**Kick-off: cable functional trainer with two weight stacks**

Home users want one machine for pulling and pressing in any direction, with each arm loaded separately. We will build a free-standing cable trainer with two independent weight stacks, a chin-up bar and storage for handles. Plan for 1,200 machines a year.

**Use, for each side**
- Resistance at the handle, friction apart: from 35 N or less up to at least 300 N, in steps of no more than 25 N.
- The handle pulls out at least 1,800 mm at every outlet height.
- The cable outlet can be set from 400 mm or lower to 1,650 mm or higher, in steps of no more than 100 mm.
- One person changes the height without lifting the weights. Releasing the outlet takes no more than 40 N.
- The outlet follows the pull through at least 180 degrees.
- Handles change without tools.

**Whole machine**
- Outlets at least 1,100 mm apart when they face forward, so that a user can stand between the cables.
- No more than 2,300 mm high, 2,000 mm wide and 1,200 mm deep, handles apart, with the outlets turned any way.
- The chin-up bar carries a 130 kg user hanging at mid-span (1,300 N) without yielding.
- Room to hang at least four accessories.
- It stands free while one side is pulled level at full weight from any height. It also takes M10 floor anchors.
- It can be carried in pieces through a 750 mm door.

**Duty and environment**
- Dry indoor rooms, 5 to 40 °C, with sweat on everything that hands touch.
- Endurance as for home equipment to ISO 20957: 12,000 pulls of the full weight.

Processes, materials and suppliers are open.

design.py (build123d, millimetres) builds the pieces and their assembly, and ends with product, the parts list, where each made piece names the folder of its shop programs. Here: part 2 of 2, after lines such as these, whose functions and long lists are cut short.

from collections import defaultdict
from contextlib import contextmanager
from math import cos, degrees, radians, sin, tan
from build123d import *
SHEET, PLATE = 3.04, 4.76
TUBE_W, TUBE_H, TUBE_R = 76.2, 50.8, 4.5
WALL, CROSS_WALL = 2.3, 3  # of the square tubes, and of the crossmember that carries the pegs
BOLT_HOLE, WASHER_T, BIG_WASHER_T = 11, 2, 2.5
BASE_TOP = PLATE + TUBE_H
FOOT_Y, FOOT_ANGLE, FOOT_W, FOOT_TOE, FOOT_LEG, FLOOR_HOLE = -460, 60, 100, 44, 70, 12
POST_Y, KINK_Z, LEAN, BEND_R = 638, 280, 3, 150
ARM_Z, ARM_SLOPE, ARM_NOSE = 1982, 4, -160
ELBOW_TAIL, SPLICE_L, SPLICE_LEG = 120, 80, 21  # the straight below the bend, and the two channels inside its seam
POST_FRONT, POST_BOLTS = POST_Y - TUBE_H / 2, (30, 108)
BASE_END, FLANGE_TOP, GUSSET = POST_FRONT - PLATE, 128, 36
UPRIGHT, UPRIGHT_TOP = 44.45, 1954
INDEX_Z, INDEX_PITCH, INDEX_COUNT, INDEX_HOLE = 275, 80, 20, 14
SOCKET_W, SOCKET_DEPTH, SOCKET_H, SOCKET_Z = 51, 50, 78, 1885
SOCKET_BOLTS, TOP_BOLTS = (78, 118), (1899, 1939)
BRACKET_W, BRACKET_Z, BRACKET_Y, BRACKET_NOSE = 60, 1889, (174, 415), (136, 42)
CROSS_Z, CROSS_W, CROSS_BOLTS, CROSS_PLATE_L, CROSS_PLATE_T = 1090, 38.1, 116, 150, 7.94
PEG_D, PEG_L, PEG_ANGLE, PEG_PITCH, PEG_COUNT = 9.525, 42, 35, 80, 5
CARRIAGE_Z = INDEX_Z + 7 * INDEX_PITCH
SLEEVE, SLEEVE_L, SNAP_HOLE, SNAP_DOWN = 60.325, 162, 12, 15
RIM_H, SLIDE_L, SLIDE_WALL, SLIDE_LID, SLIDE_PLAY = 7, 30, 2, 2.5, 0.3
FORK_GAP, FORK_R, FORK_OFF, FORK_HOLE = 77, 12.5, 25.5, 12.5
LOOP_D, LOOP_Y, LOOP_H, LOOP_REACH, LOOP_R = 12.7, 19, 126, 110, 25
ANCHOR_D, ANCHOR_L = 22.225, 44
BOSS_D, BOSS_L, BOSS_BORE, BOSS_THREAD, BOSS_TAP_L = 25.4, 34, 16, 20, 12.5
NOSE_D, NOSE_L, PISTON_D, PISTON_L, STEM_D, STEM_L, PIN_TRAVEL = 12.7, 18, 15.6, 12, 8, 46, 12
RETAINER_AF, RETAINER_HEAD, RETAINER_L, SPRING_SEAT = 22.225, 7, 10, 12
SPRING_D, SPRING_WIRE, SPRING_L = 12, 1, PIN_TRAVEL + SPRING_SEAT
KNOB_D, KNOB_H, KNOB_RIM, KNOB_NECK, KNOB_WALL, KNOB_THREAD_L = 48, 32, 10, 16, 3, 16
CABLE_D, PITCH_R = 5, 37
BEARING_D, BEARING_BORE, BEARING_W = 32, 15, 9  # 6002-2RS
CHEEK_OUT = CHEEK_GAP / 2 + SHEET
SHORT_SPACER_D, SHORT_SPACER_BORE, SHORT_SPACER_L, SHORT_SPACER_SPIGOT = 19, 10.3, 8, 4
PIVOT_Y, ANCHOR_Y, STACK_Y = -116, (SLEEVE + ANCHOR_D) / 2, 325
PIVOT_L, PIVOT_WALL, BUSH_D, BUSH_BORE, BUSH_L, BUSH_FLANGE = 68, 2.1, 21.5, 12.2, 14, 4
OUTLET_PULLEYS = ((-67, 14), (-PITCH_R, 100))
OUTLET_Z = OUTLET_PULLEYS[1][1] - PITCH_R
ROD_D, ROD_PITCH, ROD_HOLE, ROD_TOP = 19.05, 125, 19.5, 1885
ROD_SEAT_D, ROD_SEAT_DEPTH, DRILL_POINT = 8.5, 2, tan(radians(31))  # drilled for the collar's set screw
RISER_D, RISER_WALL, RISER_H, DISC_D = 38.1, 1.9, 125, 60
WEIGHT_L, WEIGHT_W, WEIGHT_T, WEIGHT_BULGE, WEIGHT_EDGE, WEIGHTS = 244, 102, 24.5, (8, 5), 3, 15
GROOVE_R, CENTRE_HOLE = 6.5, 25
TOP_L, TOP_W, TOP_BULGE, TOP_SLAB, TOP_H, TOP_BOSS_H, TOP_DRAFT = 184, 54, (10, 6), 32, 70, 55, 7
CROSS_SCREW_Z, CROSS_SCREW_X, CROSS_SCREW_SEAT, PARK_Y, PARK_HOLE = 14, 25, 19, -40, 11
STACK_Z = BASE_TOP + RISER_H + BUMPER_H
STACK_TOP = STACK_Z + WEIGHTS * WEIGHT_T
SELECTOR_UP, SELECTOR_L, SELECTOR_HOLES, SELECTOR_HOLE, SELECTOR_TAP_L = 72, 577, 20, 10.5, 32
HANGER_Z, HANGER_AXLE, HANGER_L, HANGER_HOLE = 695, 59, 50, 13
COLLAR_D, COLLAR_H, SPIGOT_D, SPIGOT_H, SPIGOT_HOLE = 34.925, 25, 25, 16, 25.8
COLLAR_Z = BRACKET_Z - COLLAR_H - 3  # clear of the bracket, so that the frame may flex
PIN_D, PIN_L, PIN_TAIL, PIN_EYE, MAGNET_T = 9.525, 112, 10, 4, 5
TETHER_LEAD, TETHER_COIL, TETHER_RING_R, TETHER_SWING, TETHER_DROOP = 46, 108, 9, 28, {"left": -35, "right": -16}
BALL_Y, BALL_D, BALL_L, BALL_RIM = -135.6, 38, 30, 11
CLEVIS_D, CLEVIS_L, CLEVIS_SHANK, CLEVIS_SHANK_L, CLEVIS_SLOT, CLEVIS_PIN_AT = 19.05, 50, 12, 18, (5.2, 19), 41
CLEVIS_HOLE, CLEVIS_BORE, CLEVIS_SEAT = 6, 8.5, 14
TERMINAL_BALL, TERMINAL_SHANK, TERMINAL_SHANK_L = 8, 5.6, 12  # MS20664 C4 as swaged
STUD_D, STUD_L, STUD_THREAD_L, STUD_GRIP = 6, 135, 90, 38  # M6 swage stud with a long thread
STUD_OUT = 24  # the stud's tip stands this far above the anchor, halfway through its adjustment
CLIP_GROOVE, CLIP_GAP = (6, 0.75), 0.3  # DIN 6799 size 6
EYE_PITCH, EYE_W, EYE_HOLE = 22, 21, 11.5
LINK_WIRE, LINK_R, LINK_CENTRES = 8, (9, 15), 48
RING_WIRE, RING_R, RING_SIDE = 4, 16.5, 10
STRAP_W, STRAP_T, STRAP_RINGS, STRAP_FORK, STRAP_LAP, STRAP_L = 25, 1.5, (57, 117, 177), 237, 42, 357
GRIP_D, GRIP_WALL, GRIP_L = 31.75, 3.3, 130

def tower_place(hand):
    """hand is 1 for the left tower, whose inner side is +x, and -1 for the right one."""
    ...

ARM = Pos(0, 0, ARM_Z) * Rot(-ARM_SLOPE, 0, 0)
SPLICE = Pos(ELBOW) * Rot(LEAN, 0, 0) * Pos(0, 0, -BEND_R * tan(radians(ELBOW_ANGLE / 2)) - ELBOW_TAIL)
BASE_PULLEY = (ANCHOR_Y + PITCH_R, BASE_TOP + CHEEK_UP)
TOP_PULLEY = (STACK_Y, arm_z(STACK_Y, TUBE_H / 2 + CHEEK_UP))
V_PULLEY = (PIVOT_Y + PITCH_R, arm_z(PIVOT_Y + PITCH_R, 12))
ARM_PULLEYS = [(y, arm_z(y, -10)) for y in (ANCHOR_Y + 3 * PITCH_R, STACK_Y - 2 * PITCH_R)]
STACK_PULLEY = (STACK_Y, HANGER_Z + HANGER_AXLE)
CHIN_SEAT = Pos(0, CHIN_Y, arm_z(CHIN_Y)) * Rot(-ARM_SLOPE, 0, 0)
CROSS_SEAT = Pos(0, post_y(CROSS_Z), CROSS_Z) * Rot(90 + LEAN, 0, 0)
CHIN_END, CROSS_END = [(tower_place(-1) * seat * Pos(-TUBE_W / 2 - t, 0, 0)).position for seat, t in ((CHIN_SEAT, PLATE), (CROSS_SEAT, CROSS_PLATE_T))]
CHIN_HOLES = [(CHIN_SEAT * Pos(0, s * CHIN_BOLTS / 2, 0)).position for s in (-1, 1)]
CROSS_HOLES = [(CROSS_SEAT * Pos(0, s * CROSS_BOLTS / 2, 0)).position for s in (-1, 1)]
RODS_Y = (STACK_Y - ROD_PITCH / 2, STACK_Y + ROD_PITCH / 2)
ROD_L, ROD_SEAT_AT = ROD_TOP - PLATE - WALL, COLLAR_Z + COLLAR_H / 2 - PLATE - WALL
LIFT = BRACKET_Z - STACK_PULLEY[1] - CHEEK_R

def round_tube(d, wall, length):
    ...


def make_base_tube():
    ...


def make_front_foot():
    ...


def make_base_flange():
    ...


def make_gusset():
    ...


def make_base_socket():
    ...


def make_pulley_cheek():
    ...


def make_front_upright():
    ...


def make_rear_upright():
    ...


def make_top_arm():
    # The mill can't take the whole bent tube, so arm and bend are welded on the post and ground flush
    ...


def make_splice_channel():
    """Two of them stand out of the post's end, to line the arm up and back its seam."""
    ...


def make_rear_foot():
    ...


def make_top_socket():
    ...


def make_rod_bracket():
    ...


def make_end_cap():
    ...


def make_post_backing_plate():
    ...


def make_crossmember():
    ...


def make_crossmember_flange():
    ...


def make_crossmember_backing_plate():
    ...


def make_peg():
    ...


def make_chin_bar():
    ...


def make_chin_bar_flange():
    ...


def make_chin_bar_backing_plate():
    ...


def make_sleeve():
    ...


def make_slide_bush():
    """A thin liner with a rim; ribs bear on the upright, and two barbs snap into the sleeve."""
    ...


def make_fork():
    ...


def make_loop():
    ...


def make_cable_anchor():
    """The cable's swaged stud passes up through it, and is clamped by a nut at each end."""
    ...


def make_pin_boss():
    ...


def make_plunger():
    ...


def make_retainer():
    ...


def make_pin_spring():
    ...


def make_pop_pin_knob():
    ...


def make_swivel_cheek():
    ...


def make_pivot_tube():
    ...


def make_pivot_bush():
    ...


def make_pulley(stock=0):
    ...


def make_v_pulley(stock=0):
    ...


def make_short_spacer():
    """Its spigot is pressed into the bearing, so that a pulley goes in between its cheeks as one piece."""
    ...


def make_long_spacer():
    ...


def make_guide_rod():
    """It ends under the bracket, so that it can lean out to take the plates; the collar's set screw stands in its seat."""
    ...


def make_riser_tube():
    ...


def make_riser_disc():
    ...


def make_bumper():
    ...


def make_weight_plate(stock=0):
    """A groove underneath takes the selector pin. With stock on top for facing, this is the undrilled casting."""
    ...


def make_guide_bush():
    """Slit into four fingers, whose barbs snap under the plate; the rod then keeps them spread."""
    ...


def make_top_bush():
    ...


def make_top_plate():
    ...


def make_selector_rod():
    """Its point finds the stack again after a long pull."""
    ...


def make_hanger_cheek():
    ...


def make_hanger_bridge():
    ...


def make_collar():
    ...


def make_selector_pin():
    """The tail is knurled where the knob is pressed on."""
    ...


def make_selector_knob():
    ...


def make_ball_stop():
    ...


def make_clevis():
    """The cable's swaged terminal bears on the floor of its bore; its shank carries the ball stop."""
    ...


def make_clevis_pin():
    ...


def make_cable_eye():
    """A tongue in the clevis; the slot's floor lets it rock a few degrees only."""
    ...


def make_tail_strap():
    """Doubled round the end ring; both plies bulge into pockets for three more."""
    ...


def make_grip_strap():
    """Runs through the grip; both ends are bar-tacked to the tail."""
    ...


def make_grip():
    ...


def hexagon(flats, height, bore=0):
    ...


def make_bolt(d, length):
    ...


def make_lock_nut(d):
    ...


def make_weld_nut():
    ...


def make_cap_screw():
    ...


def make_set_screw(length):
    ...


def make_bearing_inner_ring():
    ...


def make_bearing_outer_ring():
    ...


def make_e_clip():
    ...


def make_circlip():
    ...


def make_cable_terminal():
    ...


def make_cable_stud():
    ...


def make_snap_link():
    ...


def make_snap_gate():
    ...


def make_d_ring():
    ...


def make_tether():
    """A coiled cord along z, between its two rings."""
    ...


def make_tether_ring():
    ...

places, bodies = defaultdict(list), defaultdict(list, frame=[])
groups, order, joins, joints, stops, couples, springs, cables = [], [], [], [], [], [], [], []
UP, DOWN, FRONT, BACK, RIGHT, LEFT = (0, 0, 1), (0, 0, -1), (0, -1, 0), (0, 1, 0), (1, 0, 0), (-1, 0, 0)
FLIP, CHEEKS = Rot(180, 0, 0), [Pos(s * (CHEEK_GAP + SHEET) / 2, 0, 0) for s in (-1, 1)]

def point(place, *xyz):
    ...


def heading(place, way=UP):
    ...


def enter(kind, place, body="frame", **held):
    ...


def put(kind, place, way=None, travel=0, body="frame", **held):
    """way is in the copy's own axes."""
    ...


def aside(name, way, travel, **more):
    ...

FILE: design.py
def bolted(place, head, nut, length, body="frame", d=10):
    """A bolt down the z axis of place, through work that lies from z = head to z = -nut."""
    t = {10: WASHER_T, 12: BIG_WASHER_T}[d]
    put(f"Washer M{d}", place * Pos(0, 0, head), UP, 10, body)
    put(f"Bolt M{d}x{length}", place * Pos(0, 0, head + t), UP, length + 5, body)
    if nut:
        put(f"Washer M{d}", place * FLIP * Pos(0, 0, nut), UP, 25, body)
        put(f"Lock nut M{d}", place * FLIP * Pos(0, 0, nut + t), UP, 25, body)


def pulley(name, place, on, way, kind="Pulley", in_arm=False):
    """A pulley with its bearing, circlip, spacers and axle bolt, on the z axis of place."""
    sides = [place * Pos(0, 0, BEARING_W / 2), place * FLIP * Pos(0, 0, BEARING_W / 2)]
    with aside(name, way, 150):
        wheel = put(kind, place, body=name)
        outer = enter("Bearing outer ring", place * Pos(0, 0, -BEARING_W / 2), name, press=[wheel])
        inner = enter("Bearing inner ring", place * Pos(0, 0, -BEARING_W / 2), on)
        order.append({"put": [outer, inner], "from": heading(place, DOWN), "travel": 30})
        put("Circlip", sides[1], UP, 25, name, snap=[wheel])
        for side in sides:
            put("Short spacer", side, UP, 25, on, press=[inner])
    for side in sides if in_arm else []:
        put("Long spacer", side * Pos(0, 0, SHORT_SPACER_L), UP, 40, on)
    bolted(place, *((TUBE_W / 2, TUBE_W / 2, 95) if in_arm else (CHEEK_OUT, CHEEK_OUT, 50)), on)
    joints.append({"name": name, "type": "hinge", "on": on, "moves": name, "at": point(place, 0, 0, 0), "axis": heading(place)})


def slide(name, on, moves, place, axis, **more):
    joints.append({"name": name, "type": "slide", "on": on, "moves": moves, "at": point(place, 0, 0, 0), "axis": axis, **more})


def stop_at(joint, value, *pair):
    stops.append({"joint": joint, "at": value, "between": pair})


def axle(hand, y, z):
    """Its z axis points outward, across the tower."""
    return tower_place(hand) * Pos(0, y, z) * Rot(0, -90 * hand, 0)


def side_frame(side, hand):
    """Base, both uprights and the carriage; gives the copies that the works are fitted to."""
    at, inward, handed = tower_place(hand), Rot(0, 90 * hand, 0), Rot(0, 0, 90 - 90 * hand)
    carriage, pop_pin = f"{side} carriage", f"{side} pop pin"
    upended = Pos(0, -SOCKET_W / 2, 0) * Rot(90, 180, 0)

    # Base, MIG welded
    with aside(f"{side} base", UP, 100):
        flange = put("Base flange", at * Pos(0, POST_FRONT, 0))
        put("Weld nut M10", at * Pos(0, BASE_END, POST_BOLTS[0]) * Rot(90, 0, 0), UP, 20, weld=[flange])
        base = put("Base tube", at, FRONT, 30, weld=[flange])
        put("Front foot", at * Pos(0, FOOT_Y, 0), FRONT, 60, weld=[base])
        put("Gusset", at * Pos(0, BASE_END, BASE_TOP), UP, 80, weld=[base, flange])
        base_socket = put("Base socket", at * Pos(0, 0, BASE_TOP) * upended, BACK, 30, weld=[base])
        for cheek in CHEEKS:
            put("Pulley cheek", at * Pos(0, *BASE_PULLEY) * cheek, UP, 100, weld=[base])

    # Front upright and carriage
    upright = put("Front upright", at * handed, UP, 100)
    for z in SOCKET_BOLTS:
        bolted(axle(hand, 0, z), SOCKET_W / 2, SOCKET_W / 2, 70)
    level = at * Pos(0, 0, CARRIAGE_Z)
    wall = level * inward * Pos(0, 0, SLEEVE / 2)
    with aside(carriage, UP, UPRIGHT_TOP):
        sleeve = put("Sleeve", level * handed, body=carriage)
        boss = put("Pin boss", wall, UP, 40, carriage, weld=[sleeve])
        put("Fork", level * inward * Pos(0, PIVOT_Y, -FORK_OFF), FRONT, 30, carriage, weld=[sleeve])
        put("Loop", wall * Pos(0, LOOP_Y, 0), UP, 60, carriage, weld=[sleeve])
        put("Cable anchor", level * Pos(0, ANCHOR_Y, 0) * handed, (0, hand, 0), 30, carriage, weld=[sleeve])
        slides = [put("Slide bush", level * end * Pos(0, 0, SLEEVE_L / 2), UP, 40, carriage, snap=[sleeve]) for end in (FLIP, Pos())]
    plunger = put("Plunger", wall, UP, 70, pop_pin)
    spring = put("Pin spring", wall * Pos(0, 0, PISTON_L), UP, 60, carriage)
    retainer = put("Retainer", wall * Pos(0, 0, BOSS_L), UP, 50, carriage, glue=[boss])  # thread locker
    put("Pop pin knob", wall * Pos(0, 0, PISTON_L + STEM_L - KNOB_THREAD_L), UP, 20, pop_pin, glue=[plunger])  # thread locker
    springs.append({"copy": spring, "from": [pop_pin, point(wall, 0, 0, PISTON_L)], "to": [carriage, point(wall, 0, 0, PISTON_L + SPRING_L)]})

    # Rear upright, MIG welded, lowered over the front upright
    with aside(f"{side} rear upright", UP, 150):
        post = put("Rear upright", at)
        put("Rear foot", at * Pos(0, POST_FRONT, 0), DOWN, 20, weld=[post])
        splices = [put("Splice channel", at * SPLICE * end * Pos(0, WALL - TUBE_H / 2, 0) * Rot(-90, 0, 0), FRONT, SPLICE_L, weld=[post])
                   for end in (Pos(), Rot(0, 0, 180))]
        arm = put("Top arm", at * ARM, heading(ARM.inverse() * SPLICE), SPLICE_L, weld=[post, *splices])
        top_socket = put("Top socket", at * Pos(0, 0, SOCKET_Z) * upended, FRONT, 30, weld=[arm])
        bracket = put("Rod bracket", at * Pos(0, 0, BRACKET_Z), DOWN, 40, weld=[arm])
        for cheek in CHEEKS:
            put("Pulley cheek", at * Pos(0, *TOP_PULLEY) * Rot(-ARM_SLOPE, 0, 0) * cheek, UP, 100, weld=[arm])
        put("End cap", at * ARM * Pos(0, ARM_NOSE, 0) * Rot(90, 0, 0), UP, 45, snap=[arm])
    for z in TOP_BOLTS:
        bolted(axle(hand, 0, z), SOCKET_W / 2, SOCKET_W / 2, 70)
    put("Post backing plate", at * Pos(0, POST_Y + TUBE_H / 2, sum(POST_BOLTS) / 2) * Rot(-90, 0, 0), UP, 30)
    for z, nut in zip(POST_BOLTS, (0, TUBE_H / 2 + PLATE)):
        bolted(at * Pos(0, POST_Y, z) * Rot(-90, 0, 0), TUBE_H / 2 + SHEET, nut, 80)

    lowest, highest = BASE_TOP + SOCKET_H + SLEEVE_L / 2 + RIM_H - CARRIAGE_Z, SOCKET_Z - SLEEVE_L / 2 - RIM_H - CARRIAGE_Z
    slide(f"{side} height", "frame", carriage, level, UP, range=[lowest, highest], after={f"{side} release": PIN_TRAVEL}, holds_by=[plunger, upright])
    stop_at(f"{side} height", lowest, slides[0], base_socket)
    stop_at(f"{side} height", highest, slides[1], top_socket)
    slide(f"{side} release", carriage, pop_pin, wall, heading(wall), range=[0, PIN_TRAVEL])
    stop_at(f"{side} release", 0, plunger, sleeve)
    stop_at(f"{side} release", PIN_TRAVEL, plunger, retainer)
    return base, bracket

def weight_stack(side, hand, base, bracket):
    at, inward, handed = tower_place(hand), Rot(0, 90 * hand, 0), Rot(0, 0, 90 - 90 * hand)
    stack, pin, top = f"{side} stack", f"{side} pin", at * Pos(0, STACK_Y, STACK_TOP)

    # The rods stand in the base and lean outward while they are loaded; then they are tipped in under the bracket
    lean = {"at": point(at, -hand * DISC_D / 2, 0, BASE_TOP), "axis": heading(at, BACK), "angle": -3 * hand}
    with aside(stack, heading(at * Rot(0, lean["angle"], 0)), 400, turn=lean):
        rods = [enter("Guide rod", at * Pos(0, y, PLATE + WALL) * handed) for y in RODS_Y]
        order.append({"put": rods})
        under = []
        for k, y in enumerate(RODS_Y):
            foot = at * Pos(0, y, BASE_TOP)
            with aside(f"{side} riser {k + 1}", UP, ROD_L):
                riser = put("Riser tube", foot * Pos(0, 0, SHEET))
                put("Riser disc", foot, DOWN, 20, weld=[riser], rests=[base])
                disc = put("Riser disc", foot * Pos(0, 0, RISER_H - SHEET), UP, 20, weld=[riser])
            under.append(put("Bumper", foot * Pos(0, 0, RISER_H), UP, ROD_L, rests=[disc]))
        for k in range(WEIGHTS):
            level, lifted = at * Pos(0, STACK_Y, STACK_Z + k * WEIGHT_T), k == WEIGHTS - 1
            body, below = (stack if lifted else "frame"), under[0]
            with aside(f"{side} plate {k + 1}", UP, ROD_L):
                under = [put("Weight plate", level, body=body, rests=[] if lifted else under)]
                for s in (-1, 1):
                    put("Guide bush", level * Pos(0, s * ROD_PITCH / 2, WEIGHT_T - WEIGHT_EDGE), UP, 25, body, snap=under)
        with aside(f"{side} top plate", UP, ROD_L):
            top_plate = put("Top plate", top, body=stack, rests=under)
            for s in (-1, 1):
                put("Top bush", top * Pos(0, s * ROD_PITCH / 2, TOP_H), UP, 35, stack, press=[top_plate])
            put("Selector rod", top * Pos(0, 0, SELECTOR_UP), DOWN, 90, stack)
            seat = top * Pos(CROSS_SCREW_X, 0, CROSS_SCREW_Z) * Rot(0, 90, 0)
            put("Spring washer M10", seat, UP, 20, stack)
            put("Cap screw M10x50", seat * Pos(0, 0, 2.2), UP, 70, stack)
    screw_tip = ROD_D / 2 - ROD_SEAT_DEPTH - (ROD_SEAT_D / 2 - 3.4) * DRILL_POINT
    for rod, y in zip(rods, RODS_Y):  # the collars go on the leaning rods last, and then slide up into the bracket
        collar = enter("Collar", at * Pos(0, y, COLLAR_Z) * handed)
        order.append({"put": [collar], "along": rod})
        put("Set screw M8x10", axle(hand, y, COLLAR_Z + COLLAR_H / 2) * Pos(0, 0, screw_tip + 10), UP, 20, glue=[collar])  # thread locker

    # Hanger, MIG welded; it hangs under the head of the stem, and the upper nut clamps it there
    floor = at * Pos(0, STACK_Y, HANGER_Z)
    with aside(f"{side} hanger", UP, 60):
        bridge = put("Hanger bridge", floor, body=stack)
        hanger = [put("Hanger cheek", floor * cheek, way, 30, stack, weld=[bridge]) for cheek, way in zip(CHEEKS, (LEFT, RIGHT))]
        put("Stem M12x70", floor * Pos(0, 0, PLATE), UP, 110, stack)
        put("Nut M12", floor * FLIP, UP, 70, stack)
        put("Nut M12", top * Pos(0, 0, SELECTOR_UP + 2.5), DOWN, 50, stack)
        put("Spring washer M12", top * Pos(0, 0, SELECTOR_UP), DOWN, 50, stack)

    # Selector pin, in the first plate
    mouth = top * Pos(0, 0, GROOVE_R - WEIGHT_T) * inward * Pos(0, 0, WEIGHT_W / 2 + WEIGHT_BULGE[0] - 0.1) * Rot(0, 0, hand * TETHER_DROOP[side])
    with aside(pin, heading(mouth), PIN_L + 10):
        shank = put("Selector pin", mouth, body=pin)
        magnet = put("Ring magnet", mouth, UP, 50, pin)  # holds the pin in, against the plate's side
        put("Selector knob", mouth * Pos(0, 0, MAGNET_T), UP, 45, pin, press=[shank], glue=[magnet])
        cord = mouth * Pos(0, 0, MAGNET_T + KNOB_H + PIN_TAIL / 2) * Rot(-TETHER_SWING, 0, 0) * Pos(0, 0, 2 * TETHER_RING_R + 0.1)
        order.append({"put": [enter("Tether ring", cord * Pos(0, 0, -TETHER_RING_R - 0.8), pin, linked=[shank])], "in_place": "opened"})
        put("Tether", cord, UP, 20, pin)
        put("Tether ring", cord * Pos(0, 0, 2 * TETHER_LEAD + TETHER_COIL + TETHER_RING_R + 0.8), UP, 20, pin)

    slide(f"{side} lift", "frame", stack, top, UP, range=[0, LIFT], holds_by="hand")
    stop_at(f"{side} lift", 0, under[0], below)
    stop_at(f"{side} lift", LIFT, hanger[0], bracket)
    slide(f"{side} select", stack, pin, mouth, heading(mouth), range=[0, PIN_L + 10], comes_out=True, holds_by=[magnet, under[0]])


def rigging(side, hand):
    """Swivel, pulleys, cable and handle."""
    at, inward = tower_place(hand), Rot(0, 90 * hand, 0)
    front = heading(at, FRONT)
    carriage, swivel, stop, handle, stack = [f"{side} {b}" for b in ("carriage", "swivel", "ball stop", "handle", "stack")]

    # Swivel, MIG welded; the lock nut leaves it free in the fork
    pivot = at * Pos(0, PIVOT_Y, CARRIAGE_Z)
    with aside(swivel, front, 60):
        tube = put("Pivot tube", pivot * Pos(0, 0, -PIVOT_L / 2), body=swivel)
        swivel_cheeks = [put("Swivel cheek", pivot * cheek, way, 30, swivel, weld=[tube]) for cheek, way in zip(CHEEKS, (LEFT, RIGHT))]
        for end in (FLIP, Pos()):
            put("Pivot bush", pivot * end * Pos(0, 0, PIVOT_L / 2), UP, 15, swivel, press=[tube])
    bolted(pivot, FORK_GAP / 2 + PLATE, FORK_GAP / 2 + PLATE, 110, carriage, 12)
    joints.append({"name": f"{side} swing", "type": "hinge", "on": carriage, "moves": swivel, "at": point(pivot, 0, 0, 0), "axis": UP,
                   "range": sorted([-90 * hand, 125 * hand])})

    outlets = [(PIVOT_Y + y, CARRIAGE_Z + z) for y, z in OUTLET_PULLEYS]
    pulley(f"{side} lower outlet pulley", axle(hand, *outlets[0]), swivel, front)
    pulley(f"{side} upper outlet pulley", axle(hand, *outlets[1]), swivel, UP)
    pulley(f"{side} V pulley", axle(hand, *V_PULLEY), "frame", UP, "V pulley", True)
    pulley(f"{side} front arm pulley", axle(hand, *ARM_PULLEYS[0]), "frame", UP, in_arm=True)
    pulley(f"{side} rear arm pulley", axle(hand, *ARM_PULLEYS[1]), "frame", UP, in_arm=True)
    pulley(f"{side} top pulley", axle(hand, *TOP_PULLEY), "frame", UP)
    pulley(f"{side} stack pulley", axle(hand, *STACK_PULLEY), stack, UP)
    pulley(f"{side} base pulley", axle(hand, *BASE_PULLEY), "frame", UP)

    # The cable's dead end is a swaged stud; the lock nut on the anchor sets the slack, and the nut under it clamps the stud
    anchor = at * Pos(0, ANCHOR_Y, CARRIAGE_Z)
    stud = anchor * Pos(0, 0, ANCHOR_L / 2 + STUD_OUT)
    with aside(f"{side} cable stud", DOWN, STUD_THREAD_L):
        put("Cable stud", stud, body=carriage)
        put("Nut M6", anchor * FLIP * Pos(0, 0, ANCHOR_L / 2), DOWN, STUD_THREAD_L, carriage)
    put("Lock nut M6", anchor * Pos(0, 0, ANCHOR_L / 2), UP, STUD_OUT + 5, carriage)

    # Cable end and handle
    end = pivot * Pos(0, BALL_Y, OUTLET_Z)
    fitting = end * Rot(90, 0, 0) * Pos(0, 0, BALL_L)
    cross = fitting * Pos(0, 0, CLEVIS_PIN_AT) * inward
    terminal = fitting * Pos(0, 0, CLEVIS_SEAT + (TERMINAL_BALL ** 2 - CLEVIS_HOLE ** 2) ** 0.5 / 2)
    link_at = end * Pos(0, -BALL_L - CLEVIS_PIN_AT - EYE_PITCH - 1.1, 0)
    tail = link_at * Pos(0, (LINK_WIRE + RING_WIRE) / 2 + 0.1 - sum(LINK_R) - LINK_CENTRES - RING_SIDE - RING_R, 0) * Rot(0, 90 + 90 * hand, 0)
    with aside(handle, front, 50):
        link, gate = enter("Snap link", link_at, handle), enter("Snap gate", link_at, handle)
        eye = enter("Cable eye", fitting * Pos(0, 0, CLEVIS_PIN_AT), handle, linked=[link])
        ring = enter("D-ring", tail, handle, linked=[link])
        order.append({"put": [link, gate]})
        for name, y, s in ((eye, LINK_R[0], -1), (ring, LINK_R[0] + LINK_CENTRES, 1)):  # hooked in past the open gate
            order.append({"put": [name], "turn": {"at": point(link_at, 0, -y, 0), "axis": UP, "angle": s * 90},
                          "path": [heading(link_at, (0, s * 20, 0)), heading(link_at, (50, 0, 0))], "aside": {gate: [0, 0, 30]}})
        with aside(f"{side} cable end", heading(fitting, DOWN), 30):
            put("Clevis", fitting, body=handle)
            put("Cable terminal", terminal, UP, CLEVIS_L, handle)
        put("Clevis pin", cross * Pos(0, 0, CLEVIS_D / 2), UP, 30, handle)
        put("E-clip", cross * Pos(0, 0, -CLEVIS_D / 2 - CLIP_GAP - CLIP_GROOVE[1]), LEFT, 15, handle)
        ball = put("Ball stop", end * Rot(90, 0, 0), DOWN, 30, stop)
        rings = [put("D-ring", tail * Pos(0, -y, 0) * Rot(0, 0, -turn), UP, 50, handle) for y, turn in zip(STRAP_RINGS, (45, 45, 90))]
        put("Grip", tail * Pos(-GRIP_L / 2, -STRAP_L, 0) * Rot(0, 90, 0), RIGHT, 50, handle)
        strap = enter("Tail strap", tail, handle, tie=[ring, *rings])  # folded round the rings and bar-tacked to itself
        order.extend({"put": [name], "in_place": "threaded"} for name in (strap, enter("Grip strap", tail, handle, sew=[strap])))

    def wrap(body, centre, *angles):
        """The cable's points round a pulley, at angles from the rear toward the top."""
        turn = 1 if angles[-1] > angles[0] else -1
        spots = [at * Pos(0, *centre) * Rot(a, 0, 0) for a in angles]
        return [[body, point(spot, 0, PITCH_R, 0), heading(spot, (0, 0, turn))] for spot in spots]

    cables.append({"d": CABLE_D, "finish": "black plastic", "through": [  # 7 x 19 steel rope, nylon coated
        [handle, point(terminal, 0, 0, -TERMINAL_SHANK_L), heading(at, BACK)], [stop, point(end, 0, 0, 0), heading(at, BACK)],
        *wrap(swivel, outlets[1], -90, -45, 0), *wrap("frame", V_PULLEY, 180, 135, 92), *wrap("frame", TOP_PULLEY, 92, 45, 0),
        *wrap(stack, STACK_PULLEY, 0, -45, -90, -135, -180), *wrap("frame", ARM_PULLEYS[1], 0, 45, 86), *wrap("frame", ARM_PULLEYS[0], 86, 135, 180),
        *wrap("frame", BASE_PULLEY, 0, -45, -90, -135, -180), [carriage, point(stud, 0, 0, -STUD_L), UP]]})

    # The ball stop has no guide: it hangs on the cable, which the hand pulls out in any direction
    slide(f"{side} pull", swivel, stop, end, front)
    stop_at(f"{side} pull", 0, ball, swivel_cheeks[0])
    joints.append({"name": f"{side} dangle", "type": "ball", "on": stop, "moves": handle, "at": point(fitting, 0, 0, 0), "axis": front, "slack": True,
                   "range": {"tilt": [-90, 90], "lean": [-90, 90], "turn": [-180, 180]}})
    couples.append({"follows": f"{side} pull", "drive": f"{side} lift", "ratio": 2, "cable": True})


def tie(name, seat, end, holes, flange_t, pegs=0):
    """A bar with its two flanges, MIG welded, and bolted between the towers."""
    middle = Pos(0, end.Y, end.Z)
    with aside(name.lower(), FRONT, 250):
        bar = put(name, middle)
        for hand in (1, -1):
            put(f"{name} flange", tower_place(hand) * seat * Rot(0, 90 * hand, 0) * Pos(0, 0, TUBE_W / 2), DOWN, 30, weld=[bar])
        for k in range(pegs):
            put("Peg", middle * Pos((k - (pegs - 1) / 2) * PEG_PITCH, CROSS_W / 2, -6) * Rot(PEG_ANGLE - 90, 0, 0), UP, 20, weld=[bar])
    for hand in (1, -1):
        outward = Rot(0, -90 * hand, 0)
        put(f"{name} backing plate", tower_place(hand) * seat * outward * Pos(0, 0, TUBE_W / 2), UP, 30)
        for hole in holes:
            bolted(tower_place(hand) * Pos(hole) * outward, TUBE_W / 2 + SHEET, TUBE_W / 2 + flange_t, 110)


def lift(height, side="left", hand=1):
    """The stack's move, and that of the pulleys over which the cable then runs."""
    roll = hand * round(degrees(height / PITCH_R))
    turns = {"upper outlet": 2, "V": -2, "top": -2, "stack": -1}
    return {f"{side} lift": height, **{f"{side} {name} pulley": k * roll for name, k in turns.items()}}


def copies(kind, piece):
    return [place * piece for place in places[kind]]


if __name__ == "__main__":
    towers = [(side, hand, side_frame(side, hand)) for side, hand in (("left", 1), ("right", -1))]
    tie("Crossmember", CROSS_SEAT, CROSS_END, CROSS_HOLES, CROSS_PLATE_T, PEG_COUNT)
    tie("Chin bar", CHIN_SEAT, CHIN_END, CHIN_HOLES, PLATE)
    for side, hand, (base, bracket) in towers:
        weight_stack(side, hand, base, bracket)
        rigging(side, hand)

    assembly = Compound(children=[
        *copies("Base tube", make_base_tube()),  # Base tube
        *copies("Front foot", make_front_foot()),  # Front foot
        *copies("Base flange", make_base_flange()),  # Base flange
        *copies("Gusset", make_gusset()),  # Gusset
        *copies("Base socket", make_base_socket()),  # Base socket
        *copies("Pulley cheek", make_pulley_cheek()),  # Pulley cheek
        *copies("Front upright", make_front_upright()),  # Front upright
        *copies("Rear upright", make_rear_upright()),  # Rear upright
        *copies("Top arm", make_top_arm()),  # Top arm
        *copies("Splice channel", make_splice_channel()),  # Splice channel
        *copies("Rear foot", make_rear_foot()),  # Rear foot
        *copies("Top socket", make_top_socket()),  # Top socket
        *copies("Rod bracket", make_rod_bracket()),  # Rod bracket
        *copies("End cap", make_end_cap()),  # End cap
        *copies("Post backing plate", make_post_backing_plate()),  # Post backing plate
        *copies("Crossmember", make_crossmember()),  # Crossmember
        *copies("Crossmember flange", make_crossmember_flange()),  # Crossmember flange
        *copies("Crossmember backing plate", make_crossmember_backing_plate()),  # Crossmember backing plate
        *copies("Peg", make_peg()),  # Peg
        *copies("Chin bar", make_chin_bar()),  # Chin bar
        *copies("Chin bar flange", make_chin_bar_flange()),  # Chin bar flange
        *copies("Chin bar backing plate", make_chin_bar_backing_plate()),  # Chin bar backing plate
        *copies("Sleeve", make_sleeve()),  # Sleeve
        *copies("Slide bush", make_slide_bush()),  # Slide bush
        *copies("Fork", make_fork()),  # Fork
        *copies("Loop", make_loop()),  # Loop
        *copies("Cable anchor", make_cable_anchor()),  # Cable anchor
        *copies("Pin boss", make_pin_boss()),  # Pin boss
        *copies("Plunger", make_plunger()),  # Plunger
        *copies("Retainer", make_retainer()),  # Retainer
        *copies("Pin spring", make_pin_spring()),  # Pin spring
        *copies("Pop pin knob", make_pop_pin_knob()),  # Pop pin knob
        *copies("Swivel cheek", make_swivel_cheek()),  # Swivel cheek
        *copies("Pivot tube", make_pivot_tube()),  # Pivot tube
        *copies("Pivot bush", make_pivot_bush()),  # Pivot bush
        *copies("Pulley", make_pulley()),  # Pulley
        *copies("V pulley", make_v_pulley()),  # V pulley
        *copies("Short spacer", make_short_spacer()),  # Short spacer
        *copies("Long spacer", make_long_spacer()),  # Long spacer
        *copies("Guide rod", make_guide_rod()),  # Guide rod
        *copies("Riser tube", make_riser_tube()),  # Riser tube
        *copies("Riser disc", make_riser_disc()),  # Riser disc
        *copies("Bumper", make_bumper()),  # Bumper
        *copies("Weight plate", make_weight_plate()),  # Weight plate
        *copies("Guide bush", make_guide_bush()),  # Guide bush
        *copies("Top plate", make_top_plate()),  # Top plate
        *copies("Top bush", make_top_bush()),  # Top bush
        *copies("Selector rod", make_selector_rod()),  # Selector rod
        *copies("Hanger cheek", make_hanger_cheek()),  # Hanger cheek
        *copies("Hanger bridge", make_hanger_bridge()),  # Hanger bridge
        *copies("Collar", make_collar()),  # Collar
        *copies("Selector pin", make_selector_pin()),  # Selector pin
        *copies("Selector knob", make_selector_knob()),  # Selector knob
        *copies("Ball stop", make_ball_stop()),  # Ball stop
        *copies("Clevis", make_clevis()),  # Clevis
        *copies("Clevis pin", make_clevis_pin()),  # Clevis pin
        *copies("Cable eye", make_cable_eye()),  # Cable eye
        *copies("Tail strap", make_tail_strap()),  # Tail strap
        *copies("Grip strap", make_grip_strap()),  # Grip strap
        *copies("Grip", make_grip()),  # Grip
        *copies("Cable terminal", make_cable_terminal()),  # Cable terminal
        *copies("Cable stud", make_cable_stud()),  # Cable stud
        *copies("Snap link", make_snap_link()),  # Snap link
        *copies("Snap gate", make_snap_gate()),  # Snap gate
        *copies("D-ring", make_d_ring()),  # D-ring
        *copies("Tether", make_tether()),  # Tether
        *copies("Tether ring", make_tether_ring()),  # Tether ring
        *copies("E-clip", make_e_clip()),  # E-clip
        *copies("Circlip", make_circlip()),  # Circlip
        *copies("Bolt M10x50", make_bolt(10, 50)),  # Bolt M10x50
        *copies("Bolt M10x70", make_bolt(10, 70)),  # Bolt M10x70
        *copies("Bolt M10x80", make_bolt(10, 80)),  # Bolt M10x80
        *copies("Bolt M10x95", make_bolt(10, 95)),  # Bolt M10x95
        *copies("Bolt M10x110", make_bolt(10, 110)),  # Bolt M10x110
        *copies("Bolt M12x110", make_bolt(12, 110)),  # Bolt M12x110
        *copies("Stem M12x70", make_bolt(12, 70)),  # Stem M12x70
        *copies("Washer M10", round_tube(20, 4.75, WASHER_T)),  # Washer M10
        *copies("Washer M12", round_tube(24, 5.5, BIG_WASHER_T)),  # Washer M12
        *copies("Spring washer M10", round_tube(18, 3.9, 2.2)),  # Spring washer M10
        *copies("Spring washer M12", round_tube(21, 4.4, 2.5)),  # Spring washer M12
        *copies("Lock nut M6", make_lock_nut(6)),  # Lock nut M6
        *copies("Lock nut M10", make_lock_nut(10)),  # Lock nut M10

        *copies("Lock nut M12", make_lock_nut(12)),  # Lock nut M12
        *copies("Nut M6", hexagon(10, 5.2, 6)),  # Nut M6
        *copies("Nut M12", hexagon(18, 10.8, 12)),  # Nut M12
        *copies("Weld nut M10", make_weld_nut()),  # Weld nut M10
        *copies("Cap screw M10x50", make_cap_screw()),  # Cap screw M10x50
        *copies("Set screw M8x10", make_set_screw(10)),  # Set screw M8x10
        *copies("Bearing inner ring", make_bearing_inner_ring()),  # Bearing inner ring
        *copies("Bearing outer ring", make_bearing_outer_ring()),  # Bearing outer ring
        *copies("Ring magnet", round_tube(20, 5, MAGNET_T)),  # Ring magnet
    ])

    made = {
        ("mild steel S235", "dark grey paint"): [
            "Base tube", "Front foot", "Base flange", "Gusset", "Base socket", "Pulley cheek", "Rear upright", "Top arm", "Rear foot", "Top socket",
            "Rod bracket", "Post backing plate", "Crossmember", "Crossmember flange", "Crossmember backing plate", "Peg",
            "Chin bar backing plate", "Sleeve", "Loop", "Cable anchor", "Pin boss", "Swivel cheek", "Pivot tube", "Riser tube",
            "Riser disc", "Hanger cheek", "Hanger bridge", "Splice channel"],
        ("structural steel S355", "dark grey paint"): ["Chin bar", "Chin bar flange", "Fork"],
        ("stainless steel 304", "polished stainless steel"): ["Front upright", "Guide rod"],
        ("steel C45", "zinc steel"): ["Selector rod", "Selector pin", "Plunger", "Clevis pin"],
        ("mild steel S235", "zinc steel"): ["Long spacer", "Clevis", "Cable eye"],
        ("sintered steel", "blackened steel"): ["Short spacer"],
        ("free-cutting steel 11SMnPb30", "zinc steel"): ["Collar", "Retainer"],
        ("spring steel", "steel"): ["Pin spring"],
        ("sintered bronze", "bronze"): ["Pivot bush", "Top bush"],
        ("cast iron", "black paint"): ["Weight plate", "Top plate"],
        ("PA6-GF30", "black plastic"): ["Pulley", "V pulley", "Pop pin knob", "Selector knob"],
        ("PA6", "black plastic"): ["Slide bush", "Guide bush"],
        ("PP", "black plastic"): ["End cap"],
        ("PVC", "black plastic"): ["Grip"],
        ("rubber NR", "black rubber"): ["Bumper", "Ball stop"],
        ("fabric", "black fabric"): ["Tail strap", "Grip strap"]}  # polyester webbing
    pieces = {name: {"folder": name.lower().replace(" ", "_"), "material": material, "finish": finish}
              for (material, finish), names in made.items() for name in names}
    for name, male, d, pitch, z0, z1 in (
            ("Pin boss", False, BOSS_THREAD, 1.5, BOSS_L, BOSS_L - BOSS_TAP_L), ("Retainer", True, BOSS_THREAD, 1.5, -3.15, -RETAINER_L),
            ("Plunger", True, STEM_D, 1.25, PISTON_L + STEM_L, PISTON_L + STEM_L - KNOB_THREAD_L), ("Pop pin knob", False, STEM_D, 1.25, 0, 18)):
        pieces[name]["threads"] = [{"male": male, "d": d, "pitch": pitch, "from": [0, 0, z0], "to": [0, 0, z1]}]

    product = {
        "name": "Cable functional trainer with two weight stacks",
        "yearly": 1200,
        "pieces": {
            **pieces,
            **{f"Bolt {size}": {"bought": f"ISO4017 {size}"} for size in ("M10x50", "M10x70", "M10x80", "M10x95", "M10x110")},
            "Bolt M12x110": {"bought": "ISO 4014 hexagon bolt M12 x 110, with a plain shank", "material": "bolt steel 23MnB4", "finish": "zinc steel",
                             "threads": [{"male": True, "d": 12, "pitch": 1.75, "from": [0, 0, -80], "to": [0, 0, -110]}]},
            **{f"Washer {size}": {"bought": f"ISO7089 {size}"} for size in ("M10", "M12")},
            **{f"Lock nut {size}": {"bought": f"ISO10511 {size}"} for size in ("M6", "M10", "M12")},
            **{f"Spring washer {size}": {"bought": f"DIN 127 spring washer {size}", "material": "spring steel", "finish": "zinc steel"}
               for size in ("M10", "M12")},
            **{f"Bearing {ring} ring": {"bought": "BEARING 6002"} for ring in ("inner", "outer")},
            "Stem M12x70": {"bought": "ISO4017 M12x70"},
            **{f"Nut {size}": {"bought": f"ISO4032 {size}"} for size in ("M6", "M12")},
            "Cap screw M10x50": {"bought": "ISO4762 M10x50"},
            "Set screw M8x10": {"bought": "ISO4026 M8x10"},
            "Cable terminal": {"bought": "MS20664 C4 ball and shank, swaged on the bared 3.2 mm rope and proof loaded by the cable's maker",
                               "material": "stainless steel 304", "finish": "stainless steel"},
            "Cable stud": {"bought": "long-thread swage stud M6 x 90, swaged on the bared 3.2 mm rope and proof loaded by the cable's maker",
                           "material": "stainless steel 316", "finish": "stainless steel",
                           "threads": [{"male": True, "d": STUD_D, "pitch": 1, "from": [0, 0, 0], "to": [0, 0, -STUD_THREAD_L]}]},
            "E-clip": {"bought": "DIN6799 6"},
            "Circlip": {"bought": "DIN 472 circlip for bores, 32 x 1.2", "material": "spring steel", "finish": "blackened steel", "flexible": True},
            "Weld nut M10": {"bought": "DIN 929 weld nut M10", "material": "mild steel S235", "finish": "steel",
                             "threads": [{"male": False, "d": 10, "pitch": 1.5, "from": [0, 0, 0], "to": [0, 0, 8]}]},
            "Ring magnet": {"bought": "neodymium ring magnet 20 x 10 x 5", "material": "steel", "finish": "nickel", "grams": 9},
            "Tether": {"bought": "coiled tether cord with two split rings", "material": "TPU", "finish": "black plastic", "grams": 14},
            "Tether ring": {"bought": "coiled tether cord with two split rings", "material": "steel", "finish": "zinc steel"},
            **{name: {"bought": "DIN 5299 C snap link 8 x 80", "material": "steel", "finish": "zinc steel"} for name in ("Snap link", "Snap gate")},
            "D-ring": {"bought": "welded D-ring for 25 mm webbing, 4 mm wire", "material": "steel", "finish": "zinc steel", "grams": 10}},
        "bodies": dict(bodies),
        "joins": joins,
        "joints": joints,
        "stops": stops,
        "couples": couples,
        "springs": springs,
        "cables": cables,
        "order": groups + order,
        "show": [
            {"move": {**lift(650), **lift(650, "right", -1)}, "seconds": 1.5},
            {"move": {**lift(0), **lift(0, "right", -1)}, "seconds": 1.2},
            {"move": {"left release": PIN_TRAVEL}, "seconds": 0.3},
            {"move": {"left height": 8 * INDEX_PITCH}, "seconds": 1},
            {"move": {"left release": 0}, "seconds": 0.3},
            {"move": {"left swing": 50, **lift(400)}, "seconds": 1.2},
            {"move": {"left swing": 0, **lift(0)}, "seconds": 0.8}],
        "carries": [{"on": ["Chin bar-1"], "newtons": 1300}],
        "spec": {"size": [None, None, 2060],
                 "work": [{"drive": f"{side} lift", "by": "arm", "out": f"{side} pull", "travel": 1800} for side in ("left", "right")],
                 "loads": [{"on": "Swivel cheek-1", "newtons": 360, "way": heading(tower_place(1), FRONT)},
                           {"on": "Hanger bridge-1", "newtons": 720, "way": UP}]}}
